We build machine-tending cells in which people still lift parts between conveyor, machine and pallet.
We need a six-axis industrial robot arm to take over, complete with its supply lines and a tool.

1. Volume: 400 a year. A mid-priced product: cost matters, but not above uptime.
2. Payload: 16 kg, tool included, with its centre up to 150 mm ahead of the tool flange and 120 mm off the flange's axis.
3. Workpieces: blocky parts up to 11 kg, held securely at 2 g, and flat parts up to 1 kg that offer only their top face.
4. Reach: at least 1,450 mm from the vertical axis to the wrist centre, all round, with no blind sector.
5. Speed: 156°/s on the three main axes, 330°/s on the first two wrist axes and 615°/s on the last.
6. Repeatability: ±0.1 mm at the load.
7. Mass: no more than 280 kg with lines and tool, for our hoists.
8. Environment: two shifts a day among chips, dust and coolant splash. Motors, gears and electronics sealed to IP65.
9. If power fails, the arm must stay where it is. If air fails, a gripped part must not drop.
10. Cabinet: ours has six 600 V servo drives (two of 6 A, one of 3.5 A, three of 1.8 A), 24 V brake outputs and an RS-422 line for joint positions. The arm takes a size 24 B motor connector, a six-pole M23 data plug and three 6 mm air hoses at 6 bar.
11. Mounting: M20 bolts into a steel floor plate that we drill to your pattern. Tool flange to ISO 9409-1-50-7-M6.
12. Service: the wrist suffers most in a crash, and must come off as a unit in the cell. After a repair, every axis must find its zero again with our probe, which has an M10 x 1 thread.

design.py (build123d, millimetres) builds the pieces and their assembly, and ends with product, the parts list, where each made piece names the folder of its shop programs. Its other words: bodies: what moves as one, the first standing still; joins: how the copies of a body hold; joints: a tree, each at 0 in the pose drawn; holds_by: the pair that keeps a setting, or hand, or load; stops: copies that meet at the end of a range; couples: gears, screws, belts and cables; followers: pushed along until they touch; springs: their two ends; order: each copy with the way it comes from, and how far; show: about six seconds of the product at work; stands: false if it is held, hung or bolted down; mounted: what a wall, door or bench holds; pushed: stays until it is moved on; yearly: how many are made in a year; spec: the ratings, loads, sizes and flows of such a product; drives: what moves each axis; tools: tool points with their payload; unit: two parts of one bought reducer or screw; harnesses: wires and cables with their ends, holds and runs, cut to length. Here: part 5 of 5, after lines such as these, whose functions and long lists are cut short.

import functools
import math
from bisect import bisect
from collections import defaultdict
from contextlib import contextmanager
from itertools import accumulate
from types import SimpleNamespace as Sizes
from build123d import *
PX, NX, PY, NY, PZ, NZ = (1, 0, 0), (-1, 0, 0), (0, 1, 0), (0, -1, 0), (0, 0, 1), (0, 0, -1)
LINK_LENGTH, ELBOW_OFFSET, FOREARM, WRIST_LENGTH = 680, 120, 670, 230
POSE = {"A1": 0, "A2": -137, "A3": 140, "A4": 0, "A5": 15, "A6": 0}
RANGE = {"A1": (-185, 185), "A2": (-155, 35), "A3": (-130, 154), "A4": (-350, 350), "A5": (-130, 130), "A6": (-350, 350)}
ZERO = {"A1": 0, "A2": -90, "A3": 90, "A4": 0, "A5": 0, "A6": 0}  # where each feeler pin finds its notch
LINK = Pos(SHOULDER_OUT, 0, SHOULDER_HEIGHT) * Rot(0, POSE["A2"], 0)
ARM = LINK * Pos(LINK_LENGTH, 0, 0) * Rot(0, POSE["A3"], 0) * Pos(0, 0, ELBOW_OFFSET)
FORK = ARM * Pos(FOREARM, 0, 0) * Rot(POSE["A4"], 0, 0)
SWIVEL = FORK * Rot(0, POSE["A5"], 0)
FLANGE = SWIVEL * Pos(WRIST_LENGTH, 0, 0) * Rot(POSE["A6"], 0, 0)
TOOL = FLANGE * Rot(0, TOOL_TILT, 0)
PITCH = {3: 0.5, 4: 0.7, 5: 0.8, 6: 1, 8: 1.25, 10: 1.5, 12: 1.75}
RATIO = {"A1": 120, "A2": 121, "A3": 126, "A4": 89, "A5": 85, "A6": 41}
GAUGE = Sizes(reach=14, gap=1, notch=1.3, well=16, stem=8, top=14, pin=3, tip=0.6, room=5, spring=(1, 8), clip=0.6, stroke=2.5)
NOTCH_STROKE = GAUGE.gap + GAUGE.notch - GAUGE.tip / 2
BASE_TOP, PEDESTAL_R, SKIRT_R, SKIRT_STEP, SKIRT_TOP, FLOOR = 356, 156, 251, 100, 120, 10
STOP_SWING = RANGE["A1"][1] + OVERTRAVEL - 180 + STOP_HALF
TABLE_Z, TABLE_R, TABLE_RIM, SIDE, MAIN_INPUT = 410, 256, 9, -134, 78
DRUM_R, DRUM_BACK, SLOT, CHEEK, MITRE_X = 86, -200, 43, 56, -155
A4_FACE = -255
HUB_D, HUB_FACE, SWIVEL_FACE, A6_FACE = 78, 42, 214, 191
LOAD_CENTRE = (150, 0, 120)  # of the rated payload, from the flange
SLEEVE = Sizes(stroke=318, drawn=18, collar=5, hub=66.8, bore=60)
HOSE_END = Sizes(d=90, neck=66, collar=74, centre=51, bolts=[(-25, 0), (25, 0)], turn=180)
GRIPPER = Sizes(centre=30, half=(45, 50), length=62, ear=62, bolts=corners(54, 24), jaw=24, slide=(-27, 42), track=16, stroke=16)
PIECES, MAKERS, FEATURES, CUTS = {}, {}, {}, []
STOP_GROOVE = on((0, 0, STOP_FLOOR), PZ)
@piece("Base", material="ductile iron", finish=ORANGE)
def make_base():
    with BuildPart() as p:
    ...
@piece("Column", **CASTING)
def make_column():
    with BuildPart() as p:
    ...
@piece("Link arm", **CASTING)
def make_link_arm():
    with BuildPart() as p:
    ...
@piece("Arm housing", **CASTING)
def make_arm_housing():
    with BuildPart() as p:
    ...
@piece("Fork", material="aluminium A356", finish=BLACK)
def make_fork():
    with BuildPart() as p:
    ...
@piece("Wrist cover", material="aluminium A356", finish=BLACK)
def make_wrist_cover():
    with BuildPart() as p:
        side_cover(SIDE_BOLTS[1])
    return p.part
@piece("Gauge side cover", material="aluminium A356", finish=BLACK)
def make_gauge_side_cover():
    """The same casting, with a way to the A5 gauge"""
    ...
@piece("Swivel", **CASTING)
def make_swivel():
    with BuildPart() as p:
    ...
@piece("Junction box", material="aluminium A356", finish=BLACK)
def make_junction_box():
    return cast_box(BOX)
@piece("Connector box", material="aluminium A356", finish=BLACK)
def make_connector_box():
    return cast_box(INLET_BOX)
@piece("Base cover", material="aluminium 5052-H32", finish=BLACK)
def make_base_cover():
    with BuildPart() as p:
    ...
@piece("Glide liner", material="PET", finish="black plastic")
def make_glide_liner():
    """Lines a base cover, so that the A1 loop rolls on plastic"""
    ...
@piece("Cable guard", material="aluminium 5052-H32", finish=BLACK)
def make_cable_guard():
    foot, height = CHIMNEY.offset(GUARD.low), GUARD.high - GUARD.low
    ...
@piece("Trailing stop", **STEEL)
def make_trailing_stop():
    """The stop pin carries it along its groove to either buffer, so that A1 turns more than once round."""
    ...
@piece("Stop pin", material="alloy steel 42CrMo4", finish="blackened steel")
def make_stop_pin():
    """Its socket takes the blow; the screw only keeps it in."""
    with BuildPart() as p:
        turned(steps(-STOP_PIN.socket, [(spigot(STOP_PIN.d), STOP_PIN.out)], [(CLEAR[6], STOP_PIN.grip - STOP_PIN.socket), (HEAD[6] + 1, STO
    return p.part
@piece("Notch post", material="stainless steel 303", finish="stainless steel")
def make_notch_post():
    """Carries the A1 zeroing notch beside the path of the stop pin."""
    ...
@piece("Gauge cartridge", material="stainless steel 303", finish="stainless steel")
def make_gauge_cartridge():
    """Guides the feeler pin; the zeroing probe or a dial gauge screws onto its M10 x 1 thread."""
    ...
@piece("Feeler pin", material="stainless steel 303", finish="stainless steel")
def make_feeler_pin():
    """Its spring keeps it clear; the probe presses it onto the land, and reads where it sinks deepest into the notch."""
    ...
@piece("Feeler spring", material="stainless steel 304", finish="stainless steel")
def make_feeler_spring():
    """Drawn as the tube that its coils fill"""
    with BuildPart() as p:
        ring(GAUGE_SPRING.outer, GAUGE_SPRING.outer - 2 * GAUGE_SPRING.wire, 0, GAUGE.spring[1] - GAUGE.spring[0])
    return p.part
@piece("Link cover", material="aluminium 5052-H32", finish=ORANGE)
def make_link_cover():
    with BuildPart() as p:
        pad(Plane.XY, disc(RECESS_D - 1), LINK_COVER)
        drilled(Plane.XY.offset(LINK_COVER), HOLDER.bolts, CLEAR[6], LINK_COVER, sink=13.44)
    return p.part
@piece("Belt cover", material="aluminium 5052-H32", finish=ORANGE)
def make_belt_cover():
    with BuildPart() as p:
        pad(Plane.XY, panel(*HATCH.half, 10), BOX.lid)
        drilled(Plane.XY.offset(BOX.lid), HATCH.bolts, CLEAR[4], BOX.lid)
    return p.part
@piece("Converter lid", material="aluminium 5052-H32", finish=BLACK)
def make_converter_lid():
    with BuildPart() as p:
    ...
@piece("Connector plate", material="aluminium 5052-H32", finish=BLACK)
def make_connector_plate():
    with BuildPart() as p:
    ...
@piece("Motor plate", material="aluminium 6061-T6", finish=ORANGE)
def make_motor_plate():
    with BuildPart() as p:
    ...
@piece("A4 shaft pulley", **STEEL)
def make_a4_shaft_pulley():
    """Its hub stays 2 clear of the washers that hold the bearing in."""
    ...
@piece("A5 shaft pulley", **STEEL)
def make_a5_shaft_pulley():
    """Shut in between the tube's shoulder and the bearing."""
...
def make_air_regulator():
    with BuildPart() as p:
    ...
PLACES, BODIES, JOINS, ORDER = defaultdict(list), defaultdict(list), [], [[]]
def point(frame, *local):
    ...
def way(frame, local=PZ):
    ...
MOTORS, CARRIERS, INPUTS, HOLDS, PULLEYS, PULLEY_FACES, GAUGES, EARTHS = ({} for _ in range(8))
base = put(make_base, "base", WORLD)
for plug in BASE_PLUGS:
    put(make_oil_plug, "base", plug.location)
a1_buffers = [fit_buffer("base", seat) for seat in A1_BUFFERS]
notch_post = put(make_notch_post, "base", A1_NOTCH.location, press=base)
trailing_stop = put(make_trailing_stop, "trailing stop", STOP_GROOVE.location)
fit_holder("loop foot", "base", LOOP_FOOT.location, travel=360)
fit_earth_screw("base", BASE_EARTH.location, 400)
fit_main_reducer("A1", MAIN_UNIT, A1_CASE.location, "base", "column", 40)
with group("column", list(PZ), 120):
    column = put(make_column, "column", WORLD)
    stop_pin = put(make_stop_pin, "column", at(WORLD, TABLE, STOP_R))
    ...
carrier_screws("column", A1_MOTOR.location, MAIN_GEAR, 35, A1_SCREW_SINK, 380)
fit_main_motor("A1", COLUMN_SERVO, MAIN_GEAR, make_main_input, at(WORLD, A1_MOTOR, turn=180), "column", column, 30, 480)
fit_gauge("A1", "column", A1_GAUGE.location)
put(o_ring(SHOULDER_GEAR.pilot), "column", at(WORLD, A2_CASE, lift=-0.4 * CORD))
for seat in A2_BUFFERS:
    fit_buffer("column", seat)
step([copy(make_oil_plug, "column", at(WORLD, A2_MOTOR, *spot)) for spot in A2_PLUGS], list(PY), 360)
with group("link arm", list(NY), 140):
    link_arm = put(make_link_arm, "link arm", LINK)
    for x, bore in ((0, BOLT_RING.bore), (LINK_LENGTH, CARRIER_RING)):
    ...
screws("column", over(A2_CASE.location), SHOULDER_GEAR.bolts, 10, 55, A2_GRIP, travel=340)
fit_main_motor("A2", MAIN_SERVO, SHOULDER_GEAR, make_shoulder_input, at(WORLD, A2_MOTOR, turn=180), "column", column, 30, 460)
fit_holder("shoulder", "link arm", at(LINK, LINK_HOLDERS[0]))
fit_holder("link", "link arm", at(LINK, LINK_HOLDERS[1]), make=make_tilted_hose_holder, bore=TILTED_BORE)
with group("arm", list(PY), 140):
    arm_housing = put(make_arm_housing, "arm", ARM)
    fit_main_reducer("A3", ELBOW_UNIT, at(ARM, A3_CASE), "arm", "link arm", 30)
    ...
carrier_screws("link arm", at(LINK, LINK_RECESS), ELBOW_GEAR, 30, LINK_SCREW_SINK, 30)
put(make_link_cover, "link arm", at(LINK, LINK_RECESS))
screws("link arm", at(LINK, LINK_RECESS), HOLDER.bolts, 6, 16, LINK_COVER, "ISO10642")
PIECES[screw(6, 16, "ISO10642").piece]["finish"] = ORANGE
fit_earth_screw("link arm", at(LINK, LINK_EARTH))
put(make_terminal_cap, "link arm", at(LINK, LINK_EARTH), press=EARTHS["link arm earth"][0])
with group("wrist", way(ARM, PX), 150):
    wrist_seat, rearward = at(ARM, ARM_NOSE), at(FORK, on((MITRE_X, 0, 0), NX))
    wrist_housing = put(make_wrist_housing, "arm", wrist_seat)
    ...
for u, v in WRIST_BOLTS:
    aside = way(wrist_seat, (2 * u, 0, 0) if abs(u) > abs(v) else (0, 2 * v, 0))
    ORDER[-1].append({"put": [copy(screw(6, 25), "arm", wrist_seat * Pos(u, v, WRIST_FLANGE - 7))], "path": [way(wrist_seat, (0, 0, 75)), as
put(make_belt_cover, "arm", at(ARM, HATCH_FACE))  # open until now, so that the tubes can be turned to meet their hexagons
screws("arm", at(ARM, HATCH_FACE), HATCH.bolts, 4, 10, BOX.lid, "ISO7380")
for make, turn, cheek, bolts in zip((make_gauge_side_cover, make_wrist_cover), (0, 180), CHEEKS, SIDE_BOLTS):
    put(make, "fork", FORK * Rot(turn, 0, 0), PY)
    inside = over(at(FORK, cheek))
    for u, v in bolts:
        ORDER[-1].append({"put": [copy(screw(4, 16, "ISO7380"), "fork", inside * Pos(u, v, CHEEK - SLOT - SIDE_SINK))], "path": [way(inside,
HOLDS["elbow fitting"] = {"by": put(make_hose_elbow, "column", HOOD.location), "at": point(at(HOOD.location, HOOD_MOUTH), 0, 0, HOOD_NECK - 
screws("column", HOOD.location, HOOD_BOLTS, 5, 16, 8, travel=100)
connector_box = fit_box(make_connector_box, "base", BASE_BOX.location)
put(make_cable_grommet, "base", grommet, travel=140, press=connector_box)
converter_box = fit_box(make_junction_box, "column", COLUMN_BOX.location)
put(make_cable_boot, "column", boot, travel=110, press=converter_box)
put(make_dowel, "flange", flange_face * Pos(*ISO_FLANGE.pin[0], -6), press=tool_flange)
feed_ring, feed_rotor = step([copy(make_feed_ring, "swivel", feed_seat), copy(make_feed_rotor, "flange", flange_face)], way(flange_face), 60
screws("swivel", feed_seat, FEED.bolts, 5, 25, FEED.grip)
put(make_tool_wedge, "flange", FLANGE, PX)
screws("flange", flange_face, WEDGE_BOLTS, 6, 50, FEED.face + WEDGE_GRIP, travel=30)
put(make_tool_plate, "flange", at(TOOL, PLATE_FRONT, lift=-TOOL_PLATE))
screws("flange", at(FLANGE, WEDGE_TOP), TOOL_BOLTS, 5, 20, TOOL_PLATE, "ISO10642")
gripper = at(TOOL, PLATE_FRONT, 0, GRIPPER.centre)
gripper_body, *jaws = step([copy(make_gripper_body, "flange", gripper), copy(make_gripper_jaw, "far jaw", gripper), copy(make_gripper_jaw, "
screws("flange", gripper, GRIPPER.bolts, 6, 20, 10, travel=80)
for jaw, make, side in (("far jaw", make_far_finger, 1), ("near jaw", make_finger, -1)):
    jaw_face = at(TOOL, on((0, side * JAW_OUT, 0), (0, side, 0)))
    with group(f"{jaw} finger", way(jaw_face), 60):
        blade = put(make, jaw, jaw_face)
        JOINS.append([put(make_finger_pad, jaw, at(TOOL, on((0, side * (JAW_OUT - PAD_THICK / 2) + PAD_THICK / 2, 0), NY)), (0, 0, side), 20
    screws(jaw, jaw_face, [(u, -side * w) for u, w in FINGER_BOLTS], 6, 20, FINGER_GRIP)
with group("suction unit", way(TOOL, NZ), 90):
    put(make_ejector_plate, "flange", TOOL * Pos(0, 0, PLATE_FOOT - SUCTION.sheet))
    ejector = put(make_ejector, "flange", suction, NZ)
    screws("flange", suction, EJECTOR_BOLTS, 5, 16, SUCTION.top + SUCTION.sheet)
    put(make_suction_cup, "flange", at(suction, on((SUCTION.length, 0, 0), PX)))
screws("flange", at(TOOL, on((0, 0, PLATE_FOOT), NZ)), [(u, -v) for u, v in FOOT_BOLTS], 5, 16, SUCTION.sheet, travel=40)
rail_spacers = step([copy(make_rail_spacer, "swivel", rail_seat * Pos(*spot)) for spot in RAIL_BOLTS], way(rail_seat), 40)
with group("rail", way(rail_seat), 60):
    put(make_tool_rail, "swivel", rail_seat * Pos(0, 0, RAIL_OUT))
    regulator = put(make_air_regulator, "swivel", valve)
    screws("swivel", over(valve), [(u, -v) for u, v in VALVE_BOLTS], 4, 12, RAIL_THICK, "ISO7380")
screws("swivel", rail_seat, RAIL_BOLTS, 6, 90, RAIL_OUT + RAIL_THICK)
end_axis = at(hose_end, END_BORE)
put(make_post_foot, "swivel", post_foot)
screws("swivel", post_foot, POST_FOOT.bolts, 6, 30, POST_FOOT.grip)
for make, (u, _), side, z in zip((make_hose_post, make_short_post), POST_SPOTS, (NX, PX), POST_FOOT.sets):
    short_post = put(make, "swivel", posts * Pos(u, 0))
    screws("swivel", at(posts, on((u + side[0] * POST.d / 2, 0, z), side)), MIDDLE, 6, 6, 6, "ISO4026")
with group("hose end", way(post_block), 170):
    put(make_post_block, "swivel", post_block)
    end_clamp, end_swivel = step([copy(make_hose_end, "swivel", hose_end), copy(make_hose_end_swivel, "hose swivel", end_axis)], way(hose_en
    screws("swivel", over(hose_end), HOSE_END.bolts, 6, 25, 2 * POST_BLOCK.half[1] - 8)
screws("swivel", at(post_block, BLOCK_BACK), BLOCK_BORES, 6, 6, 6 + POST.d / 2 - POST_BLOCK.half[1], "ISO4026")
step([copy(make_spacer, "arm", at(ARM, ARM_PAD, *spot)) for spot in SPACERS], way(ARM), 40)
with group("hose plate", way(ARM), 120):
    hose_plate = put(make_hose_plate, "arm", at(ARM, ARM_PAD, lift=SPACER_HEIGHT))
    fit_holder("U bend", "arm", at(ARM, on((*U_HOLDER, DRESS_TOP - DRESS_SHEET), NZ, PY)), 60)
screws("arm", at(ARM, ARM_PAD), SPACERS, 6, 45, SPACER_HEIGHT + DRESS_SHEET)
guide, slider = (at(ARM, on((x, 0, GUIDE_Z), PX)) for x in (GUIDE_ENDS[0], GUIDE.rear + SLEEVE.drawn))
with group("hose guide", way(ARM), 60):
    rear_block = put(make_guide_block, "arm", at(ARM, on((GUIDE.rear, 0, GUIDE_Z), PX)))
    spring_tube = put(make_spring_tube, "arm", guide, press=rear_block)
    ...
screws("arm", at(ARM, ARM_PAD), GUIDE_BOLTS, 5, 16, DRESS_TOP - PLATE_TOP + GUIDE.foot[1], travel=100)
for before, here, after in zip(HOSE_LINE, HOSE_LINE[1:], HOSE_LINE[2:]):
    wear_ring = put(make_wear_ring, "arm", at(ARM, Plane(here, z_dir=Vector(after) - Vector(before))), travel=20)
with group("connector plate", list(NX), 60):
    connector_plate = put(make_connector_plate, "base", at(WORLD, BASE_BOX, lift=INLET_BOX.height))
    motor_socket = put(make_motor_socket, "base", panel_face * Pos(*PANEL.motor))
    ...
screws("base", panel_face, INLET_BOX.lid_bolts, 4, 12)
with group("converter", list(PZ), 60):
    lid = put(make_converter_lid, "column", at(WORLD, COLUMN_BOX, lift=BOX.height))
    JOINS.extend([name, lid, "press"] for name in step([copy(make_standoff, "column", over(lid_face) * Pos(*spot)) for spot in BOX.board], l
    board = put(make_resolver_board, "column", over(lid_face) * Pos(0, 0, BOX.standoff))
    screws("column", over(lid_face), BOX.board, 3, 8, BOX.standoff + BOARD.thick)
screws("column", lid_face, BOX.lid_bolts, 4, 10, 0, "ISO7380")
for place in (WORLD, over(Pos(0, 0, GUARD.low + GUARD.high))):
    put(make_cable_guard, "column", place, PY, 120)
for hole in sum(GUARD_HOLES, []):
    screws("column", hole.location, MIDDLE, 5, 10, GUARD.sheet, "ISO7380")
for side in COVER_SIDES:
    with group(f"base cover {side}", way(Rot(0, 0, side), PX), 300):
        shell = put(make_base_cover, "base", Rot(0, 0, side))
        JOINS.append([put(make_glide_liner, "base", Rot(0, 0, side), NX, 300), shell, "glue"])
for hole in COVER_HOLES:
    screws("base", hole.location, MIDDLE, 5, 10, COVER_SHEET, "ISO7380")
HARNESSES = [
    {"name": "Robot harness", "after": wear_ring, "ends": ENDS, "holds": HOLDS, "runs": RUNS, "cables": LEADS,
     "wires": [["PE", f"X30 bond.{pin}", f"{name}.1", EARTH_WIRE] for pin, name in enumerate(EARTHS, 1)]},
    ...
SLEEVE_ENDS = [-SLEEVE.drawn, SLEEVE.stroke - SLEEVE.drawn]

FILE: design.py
# A feeler ends in its notch where the axis stands at zero, and else on the shoulder of its cartridge
FEELER_ENDS = {axis: (NOTCH_STROKE, land) if POSE[axis] == ZERO[axis] else (GAUGE.stroke, GAUGES[axis].cartridge)
               for axis, land in zip(ZERO, (notch_post, column, link_arm, wrist_housing, swivel, tool_flange))}


def hinge(moving, on_body, frame, axis=PZ):
    return {"name": moving, "type": "hinge", "on": on_body, "moves": moving, "at": point(frame, 0, 0, 0), "axis": way(frame, axis)}


def main_axis(name, on_body, moving, frame, axis):
    return {**hinge(moving, on_body, frame, axis), "name": name, "range": [limit - POSE[name] for limit in RANGE[name]]}


def drive(axis, rated, peak, speed):
    return {"joint": axis, "by": [MOTORS[axis].stator, MOTORS[axis].rotor], "rated": rated, "peak": peak, "speed": speed, "brake": True}

def threads_of(name):
    holes = [{"male": False, "d": c.d, "pitch": PITCH[c.d], "from": point(c.plane.location, *spot, 0), "to": point(c.plane.location, *spot, -c.depth)}
             for c in FEATURES[name] if c.kind == "tap" for spot in c.spots]
    return holes + [{"male": c.male, "d": c.d, "pitch": c.pitch, "from": [0, 0, c.z0], "to": [0, 0, c.z1]} for c in FEATURES[name] if c.kind == "thread"]


def copies(name):
    return [place * MAKERS[name]() for place in PLACES[name]]


if __name__ == "__main__":
    assembly = Compound(children=[
        *copies("Base"),  # Base
        *copies("Column"),  # Column
        *copies("Link arm"),  # Link arm
        *copies("Arm housing"),  # Arm housing
        *copies("Fork"),  # Fork
        *copies("Wrist cover"),  # Wrist cover
        *copies("Gauge side cover"),  # Gauge side cover
        *copies("Swivel"),  # Swivel
        *copies("Junction box"),  # Junction box
        *copies("Connector box"),  # Connector box
        *copies("Base cover"),  # Base cover
        *copies("Glide liner"),  # Glide liner
        *copies("Cable guard"),  # Cable guard
        *copies("Trailing stop"),  # Trailing stop
        *copies("Stop pin"),  # Stop pin
        *copies("Notch post"),  # Notch post
        *copies("Gauge cartridge"),  # Gauge cartridge
        *copies("Feeler pin"),  # Feeler pin
        *copies("Feeler spring"),  # Feeler spring
        *copies("Link cover"),  # Link cover
        *copies("Belt cover"),  # Belt cover
        *copies("Converter lid"),  # Converter lid
        *copies("Connector plate"),  # Connector plate
        *copies("Motor plate"),  # Motor plate
        *copies("A4 shaft pulley"),  # A4 shaft pulley
        *copies("A5 shaft pulley"),  # A5 shaft pulley
        *copies("A5 motor pulley"),  # A5 motor pulley
        *copies("Motor pulley"),  # Motor pulley
        *copies("A4 shaft"),  # A4 shaft
        *copies("A5 shaft"),  # A5 shaft
        *copies("A6 shaft"),  # A6 shaft
        *copies("Wrist housing"),  # Wrist housing
        *copies("Small cross gear"),  # Small cross gear
        *copies("Large cross gear"),  # Large cross gear
        *copies("Long pinion"),  # Long pinion
        *copies("Hollow pinion"),  # Hollow pinion
        *copies("Bearing cartridge"),  # Bearing cartridge
        *copies("Trunnion"),  # Trunnion
        *copies("Bearing spacer"),  # Bearing spacer
        *copies("Mesh shim"),  # Mesh shim
        *copies("Wrist pulley"),  # Wrist pulley
        *copies("Pulley flange"),  # Pulley flange
        *copies("Tool flange"),  # Tool flange
        *copies("Seal cap"),  # Seal cap
        *copies("Hose plate"),  # Hose plate
        *copies("Hose bracket"),  # Hose bracket
        *copies("Spacer"),  # Spacer
        *copies("Rail spacer"),  # Rail spacer
        *copies("Guide block"),  # Guide block
        *copies("Guide nozzle"),  # Guide nozzle
        *copies("Inlet plate"),  # Inlet plate
        *copies("Spring tube"),  # Spring tube
        *copies("Spring sleeve"),  # Spring sleeve
        *copies("Return spring"),  # Return spring
        *copies("Hose post"),  # Hose post
        *copies("Short post"),  # Short post
        *copies("Post foot"),  # Post foot
        *copies("Post block"),  # Post block
        *copies("Tool wedge"),  # Tool wedge
        *copies("Tool plate"),  # Tool plate
        *copies("Ejector plate"),  # Ejector plate
        *copies("Tool rail"),  # Tool rail
        *copies("Finger"),  # Finger
        *copies("Far finger"),  # Far finger
        *copies("Finger pad"),  # Finger pad
        *copies("Resolver board"),  # Resolver board
        *copies("Main motor housing"),  # Main motor housing
        *copies("Main motor rotor"),  # Main motor rotor
        *copies("Main motor stator"),  # Main motor stator
        *copies("Main motor brake"),  # Main motor brake
        *copies("Main motor resolver"),  # Main motor resolver
        *copies("Elbow motor housing"),  # Elbow motor housing
        *copies("Elbow motor rotor"),  # Elbow motor rotor
        *copies("Elbow motor stator"),  # Elbow motor stator
        *copies("Elbow motor brake"),  # Elbow motor brake
        *copies("Elbow motor resolver"),  # Elbow motor resolver
        *copies("Wrist motor housing"),  # Wrist motor housing
        *copies("Wrist motor rotor"),  # Wrist motor rotor
        *copies("Wrist motor stator"),  # Wrist motor stator
        *copies("Wrist motor brake"),  # Wrist motor brake
        *copies("Wrist motor resolver"),  # Wrist motor resolver
        *copies("Column motor housing"),  # Column motor housing
        *copies("Main reducer case"),  # Main reducer case
        *copies("Main reducer carrier"),  # Main reducer carrier
        *copies("Main reducer main bearing"),  # Main reducer main bearing
        *copies("Shoulder reducer case"),  # Shoulder reducer case
        *copies("Shoulder reducer carrier"),  # Shoulder reducer carrier
        *copies("Shoulder reducer main bearing"),  # Shoulder reducer main bearing
        *copies("Elbow reducer case"),  # Elbow reducer case
        *copies("Elbow reducer carrier"),  # Elbow reducer carrier
        *copies("Elbow reducer main bearing"),  # Elbow reducer main bearing
        *copies("A4 reducer case"),  # A4 reducer case
        *copies("A4 reducer carrier"),  # A4 reducer carrier
        *copies("A4 reducer main bearing"),  # A4 reducer main bearing
        *copies("A5 reducer case"),  # A5 reducer case
        *copies("A5 reducer carrier"),  # A5 reducer carrier
        *copies("A5 reducer main bearing"),  # A5 reducer main bearing
        *copies("A6 reducer case"),  # A6 reducer case
        *copies("A6 reducer carrier"),  # A6 reducer carrier
        *copies("A6 reducer main bearing"),  # A6 reducer main bearing
        *copies("Main reducer input"),  # Main reducer input
        *copies("Shoulder reducer input"),  # Shoulder reducer input
        *copies("Elbow reducer input"),  # Elbow reducer input
        *copies("A4 reducer input"),  # A4 reducer input
        *copies("A5 reducer input"),  # A5 reducer input
        *copies("A6 reducer input"),  # A6 reducer input
        *copies("Arm belt"),  # Arm belt
        *copies("Wrist belt"),  # Wrist belt
        *copies("Elbow buffer"),  # Elbow buffer
        *copies("Elbow buffer plate"),  # Elbow buffer plate
        *copies("Carrier washer"),  # Carrier washer
        *copies("Slot washer"),  # Slot washer
        *copies("Gauge cap"),  # Gauge cap
        *copies("Oil plug"),  # Oil plug
        *copies("Filler plug"),  # Filler plug
        *copies("Core cap"),  # Core cap
        *copies("End cap"),  # End cap
        *copies("Cable boot"),  # Cable boot
        *copies("Cable grommet"),  # Cable grommet
        *copies("Grease plug"),  # Grease plug
        *copies("Dowel"),  # Dowel
        *copies("Small dowel"),  # Small dowel
        *copies("Wide washer"),  # Wide washer
        *copies("Earth lock washer"),  # Earth lock washer
        *copies("Earth stud"),  # Earth stud
        *copies("Standoff"),  # Standoff
        *copies("Needle bearing 10"),  # Needle bearing 10
        *copies("Needle bearing 20"),  # Needle bearing 20
        *copies("Wear ring"),  # Wear ring
        *copies("Grip ring"),  # Grip ring
        *copies("Air union"),  # Air union
        *copies("Suction cup"),  # Suction cup
        *copies("Buffer"),  # Buffer
        *copies("Buffer heel"),  # Buffer heel
        *copies("Terminal cap"),  # Terminal cap
        *copies("Feeler clip"),  # Feeler clip
        *copies("Key"),  # Key
        *copies("Belt tensioner"),  # Belt tensioner
        *copies("Earth nut"),  # Earth nut
        *copies("Hose holder"),  # Hose holder
        *copies("Tilted hose holder"),  # Tilted hose holder
        *copies("Hose end"),  # Hose end
        *copies("Hose end swivel"),  # Hose end swivel
        *copies("Hose elbow"),  # Hose elbow
        *copies("Cable clamp"),  # Cable clamp
        *copies("Motor socket"),  # Motor socket
        *copies("Data socket"),  # Data socket
        *copies("Gripper body"),  # Gripper body
        *copies("Gripper jaw"),  # Gripper jaw
        *copies("Feed-through ring"),  # Feed-through ring
        *copies("Feed-through rotor"),  # Feed-through rotor
        *copies("Ejector"),  # Ejector
        *copies("Air regulator"),  # Air regulator
        *copies("Cap screw M6x30"),  # Cap screw M6x30
        *copies("Cap screw M6x65"),  # Cap screw M6x65
        *copies("Cap screw M5x8"),  # Cap screw M5x8
        *copies("O-ring 180"),  # O-ring 180
        *copies("Cap screw M10x40"),  # Cap screw M10x40
        *copies("Cap screw M6x55"),  # Cap screw M6x55
        *copies("O-ring 60"),  # O-ring 60
        *copies("Cap screw M10x35"),  # Cap screw M10x35
        *copies("Lip seal 40"),  # Lip seal 40
        *copies("Set screw M6x6"),  # Set screw M6x6
        *copies("Cap screw M10x30"),  # Cap screw M10x30
        *copies("O-ring 152"),  # O-ring 152
        *copies("Cap screw M10x90"),  # Cap screw M10x90
        *copies("Cap screw M10x55"),  # Cap screw M10x55
        *copies("O-ring 126"),  # O-ring 126
        *copies("Bearing 6902 inner"),  # Bearing 6902 inner
        *copies("Bearing 6902 outer"),  # Bearing 6902 outer
        *copies("Lip seal 32"),  # Lip seal 32
        *copies("Cap screw M8x25"),  # Cap screw M8x25
        *copies("Bearing 6807 inner"),  # Bearing 6807 inner
        *copies("Bearing 6807 outer"),  # Bearing 6807 outer
        *copies("Button screw M4x8"),  # Button screw M4x8
        *copies("Set screw M4x4"),  # Set screw M4x4
        *copies("Bearing 6805 inner"),  # Bearing 6805 inner
        *copies("Bearing 6805 outer"),  # Bearing 6805 outer
        *copies("Cap screw M6x20"),  # Cap screw M6x20
        *copies("Set screw M4x6"),  # Set screw M4x6
        *copies("Cap screw M6x60"),  # Cap screw M6x60
        *copies("Button screw M5x10"),  # Button screw M5x10
        *copies("Countersunk screw M6x16"),  # Countersunk screw M6x16
        *copies("Bearing 6804 inner"),  # Bearing 6804 inner
        *copies("Bearing 6804 outer"),  # Bearing 6804 outer
        *copies("Bearing 6800 inner"),  # Bearing 6800 inner
        *copies("Bearing 6800 outer"),  # Bearing 6800 outer
        *copies("Lip seal 10"),  # Lip seal 10
        *copies("Lip seal 20"),  # Lip seal 20
        *copies("Cap screw M5x20"),  # Cap screw M5x20
        *copies("Lip seal 35"),  # Lip seal 35
        *copies("Lip seal 110"),  # Lip seal 110
        *copies("Cap screw M5x25"),  # Cap screw M5x25
        *copies("Bearing 6900 inner"),  # Bearing 6900 inner
        *copies("Bearing 6900 outer"),  # Bearing 6900 outer
        *copies("Cap screw M4x16"),  # Cap screw M4x16
        *copies("Cap screw M4x12"),  # Cap screw M4x12
        *copies("Lip seal 63"),  # Lip seal 63
        *copies("Cap screw M6x16"),  # Cap screw M6x16
        *copies("Lip seal 42"),  # Lip seal 42
        *copies("Lip seal 12"),  # Lip seal 12
        *copies("Bearing 6809 inner"),  # Bearing 6809 inner
        *copies("Bearing 6809 outer"),  # Bearing 6809 outer
        *copies("Cap screw M6x25"),  # Cap screw M6x25
        *copies("Button screw M4x10"),  # Button screw M4x10
        *copies("Button screw M4x16"),  # Button screw M4x16
        *copies("Cap screw M5x16"),  # Cap screw M5x16
        *copies("Cap screw M5x12"),  # Cap screw M5x12
        *copies("Cap screw M6x50"),  # Cap screw M6x50
        *copies("Countersunk screw M5x20"),  # Countersunk screw M5x20
        *copies("Button screw M4x12"),  # Button screw M4x12
        *copies("Cap screw M6x90"),  # Cap screw M6x90
        *copies("Cap screw M6x45"),  # Cap screw M6x45
        *copies("Cap screw M4x20"),  # Cap screw M4x20
        *copies("Cap screw M3x8"),  # Cap screw M3x8
    ])

    for name, entry in PIECES.items():
        if "grams" in entry or name in ("Gauge cartridge", "Column", "Link arm", "Arm housing", "Wrist housing", "Fork", "Swivel"):
            entry["threads"] = threads_of(name)

product = {
    "name": "Six-axis industrial robot arm, 16 kg",
    "yearly": 400,
    "pieces": PIECES,
    "bodies": BODIES,
    "joins": JOINS,

    "joints": [
        main_axis("A1", "base", "column", Pos(0, 0, BASE_TOP + 20), PZ),
        main_axis("A2", "column", "link arm", LINK * Pos(0, SIDE - 20, 0), PY),
        main_axis("A3", "link arm", "arm", LINK * Pos(LINK_LENGTH, SIDE - 20, 0), PY),
        main_axis("A4", "arm", "fork", FORK * Pos(A4_FACE + 20, 0, 0), PX),
        main_axis("A5", "fork", "swivel", FORK, PY),
        main_axis("A6", "swivel", "flange", SWIVEL * Pos(A6_FACE, 0, 0), PX),
        *[hinge(f"{axis} rotor", on_body, MOTORS[axis].place) for axis, on_body in (("A1", "column"), ("A2", "column"), ("A3", "arm"), ("A4", "arm"), ("A5", "arm"))],
        hinge("A4 shaft", "arm", a4_seat),
        hinge("A5 shaft", "fork", rearward),
        hinge("A5 cross", "fork", FORK * Pos(MITRE_X, CHEEK, 0), PY),
        hinge("A5 input", "fork", FORK * Pos(0, CHEEK, 0), PY),
        hinge("A6 shaft", "fork", rearward),
        hinge("A6 cross", "fork", FORK * Pos(MITRE_X, -CHEEK, 0), NY),
        hinge("A6 idler", "swivel", FORK * Pos(0, -CHEEK, 0), NY),
        hinge("A6 input", "swivel", forward),
        {**hinge("trailing stop", "base", STOP_GROOVE.location), "range": [-STOP_SWING, STOP_SWING]},
        *[{"name": jaw, "type": "slide", "on": "flange", "moves": jaw, "at": point(gripper, 0, 0, GRIPPER.length), "axis": way(TOOL, inward), "range": [0, GRIPPER.stroke]}
          for jaw, inward in (("far jaw", NY), ("near jaw", PY))],
        {"name": "hose sleeve", "type": "slide", "on": "arm", "moves": "hose sleeve", "at": point(guide, 0, 0, 0), "axis": way(guide),
         "range": SLEEVE_ENDS, "holds_by": "load"},
        {**hinge("hose swivel", "swivel", end_axis), "range": [-HOSE_END.turn, HOSE_END.turn], "holds_by": "load"},
        *[{"name": f"{axis} feeler", "type": "slide", "on": gauge.on, "moves": f"{axis} feeler", "at": point(gauge.place, 0, 0, 0), "axis": way(gauge.place, NZ),
           "range": [0, FEELER_ENDS[axis][0]]} for axis, gauge in GAUGES.items()],
    ],
    "stops": [
        *[{"joint": "trailing stop", "at": side * STOP_SWING, "between": [trailing_stop, buffer]} for side, buffer in zip((-1, 1), a1_buffers)],
        *[{"joint": "hose sleeve", "at": end, "between": [spring_sleeve, block]} for end, block in zip(SLEEVE_ENDS, sleeve_stops)],
        *[{"joint": joint, "at": end, "between": [jaw, gripper_body]} for joint, jaw in zip(("far jaw", "near jaw"), jaws) for end in (0, GRIPPER.stroke)],
        *[{"joint": f"{axis} feeler", "at": 0, "between": [gauge.clip, gauge.cartridge]} for axis, gauge in GAUGES.items()],
        *[{"joint": f"{axis} feeler", "at": stroke, "between": [GAUGES[axis].pin, met]} for axis, (stroke, met) in FEELER_ENDS.items()],
    ],
    "couples": [  # each train follows its own axis; the turn that A4 adds to the A5 belt and A5 to the A6 belt is left out
        *[{"follows": shaft, "drive": axis, "ratio": -RATIO[axis], "between": [INPUTS[axis], CARRIERS[axis]], "unit": True}
          for axis, shaft in (("A1", "A1 rotor"), ("A2", "A2 rotor"), ("A3", "A3 rotor"), ("A4", "A4 shaft"), ("A5", "A5 input"), ("A6", "A6 input"))],
        {"follows": "A4 rotor", "drive": "A4 shaft", "between": [PULLEYS["A4 rotor"], PULLEYS["A4 shaft"]], "belt": a4_belt},
        {"follows": "A5 cross", "drive": "A5 input", "between": [a5_cross.pulley, a5_pulley], "belt": wrist_belts[0]},
        {"follows": "A5 shaft", "drive": "A5 cross", "ratio": -1, "between": [hollow_pinion, a5_cross.gear]},
        {"follows": "A5 rotor", "drive": "A5 shaft", "between": [PULLEYS["A5 rotor"], PULLEYS["A5 shaft"]], "belt": a5_belt},
        {"follows": "A6 idler", "drive": "A6 input", "ratio": -1, "between": [a6_idler.gear, last_pinion]},
        {"follows": "A6 cross", "drive": "A6 idler", "between": [a6_cross.pulley, a6_idler.pulley], "belt": wrist_belts[1]},
        {"follows": "A6 shaft", "drive": "A6 cross", "ratio": -1, "between": [inner_pinion, a6_cross.gear]},
    ],
    "followers": [{"joint": "trailing stop", "between": [trailing_stop, stop_pin], "pushed": True}],
    "springs": [{"copy": return_spring, "from": ["hose sleeve", point(slider, 0, 0, SLEEVE.collar)], "to": ["arm", point(slider, 0, 0, SLEEVE.collar + SPRING.fitted)]},
                *[{"copy": gauge.spring, "from": [gauge.on, point(gauge.place, 0, 0, GAUGE.spring[0])], "to": [f"{axis} feeler", point(gauge.place, 0, 0, GAUGE.spring[1])]}
                  for axis, gauge in GAUGES.items()]],
    "drives": [
        drive("A1", 1050, 2800, 156), drive("A2", 1050, 2800, 156), drive("A3", 410, 1020, 156),
        drive("A4", 110, 240, 330), {**drive("A5", 100, 200, 330), "with": "A4"}, {**drive("A6", 48, 100, 615), "with": "A4"},  # A6 turns with A5 too
        *[{"joint": joint, "by": [gripper_body, jaw], "rated": 300, "peak": 300, "speed": 150} for joint, jaw in zip(("far jaw", "near jaw"), jaws)],
    ],
    "tools": [{"on": tool_flange, "at": point(FLANGE, *LOAD_CENTRE), "payload_kg": 16}],
    "harnesses": HARNESSES,
    "order": ORDER[0],
    "show": [
        {"move": {"A1": -70, "A2": 72, "A3": -42, "A5": 24}, "seconds": 1.5},
        {"move": {"far jaw": 12, "near jaw": 12}, "seconds": 0.3},
        {"move": {"A1": 20, "A2": 35, "A3": -55, "A4": 20, "A5": 15, "A6": -90}, "seconds": 1.3},
        {"move": {"A1": 115, "A2": 85, "A3": -62, "A4": -20, "A5": 28, "A6": 90}, "seconds": 1.4},
        {"move": {"far jaw": 0, "near jaw": 0}, "seconds": 0.3},
        {"move": {"A1": 0, "A2": 0, "A3": 0, "A4": 0, "A5": 0, "A6": 0}, "seconds": 1.5},
    ],
    "stands": False,
    "mounted": [base],
    "spec": {
        "grams": 243000,  # 235 kg of robot, and an estimate of 8 kg for hose package and tool
        "loads": [{"on": tool_flange, "newtons": 320, "way": list(NZ), "at": point(FLANGE, *LOAD_CENTRE)},  # the payload at 2 g
                  {"on": end_clamp, "newtons": 340, "way": way(ARM, NX), "at": point(end_axis, 0, 0, 0)}],  # the hose at full stroke, with its friction
    },
}
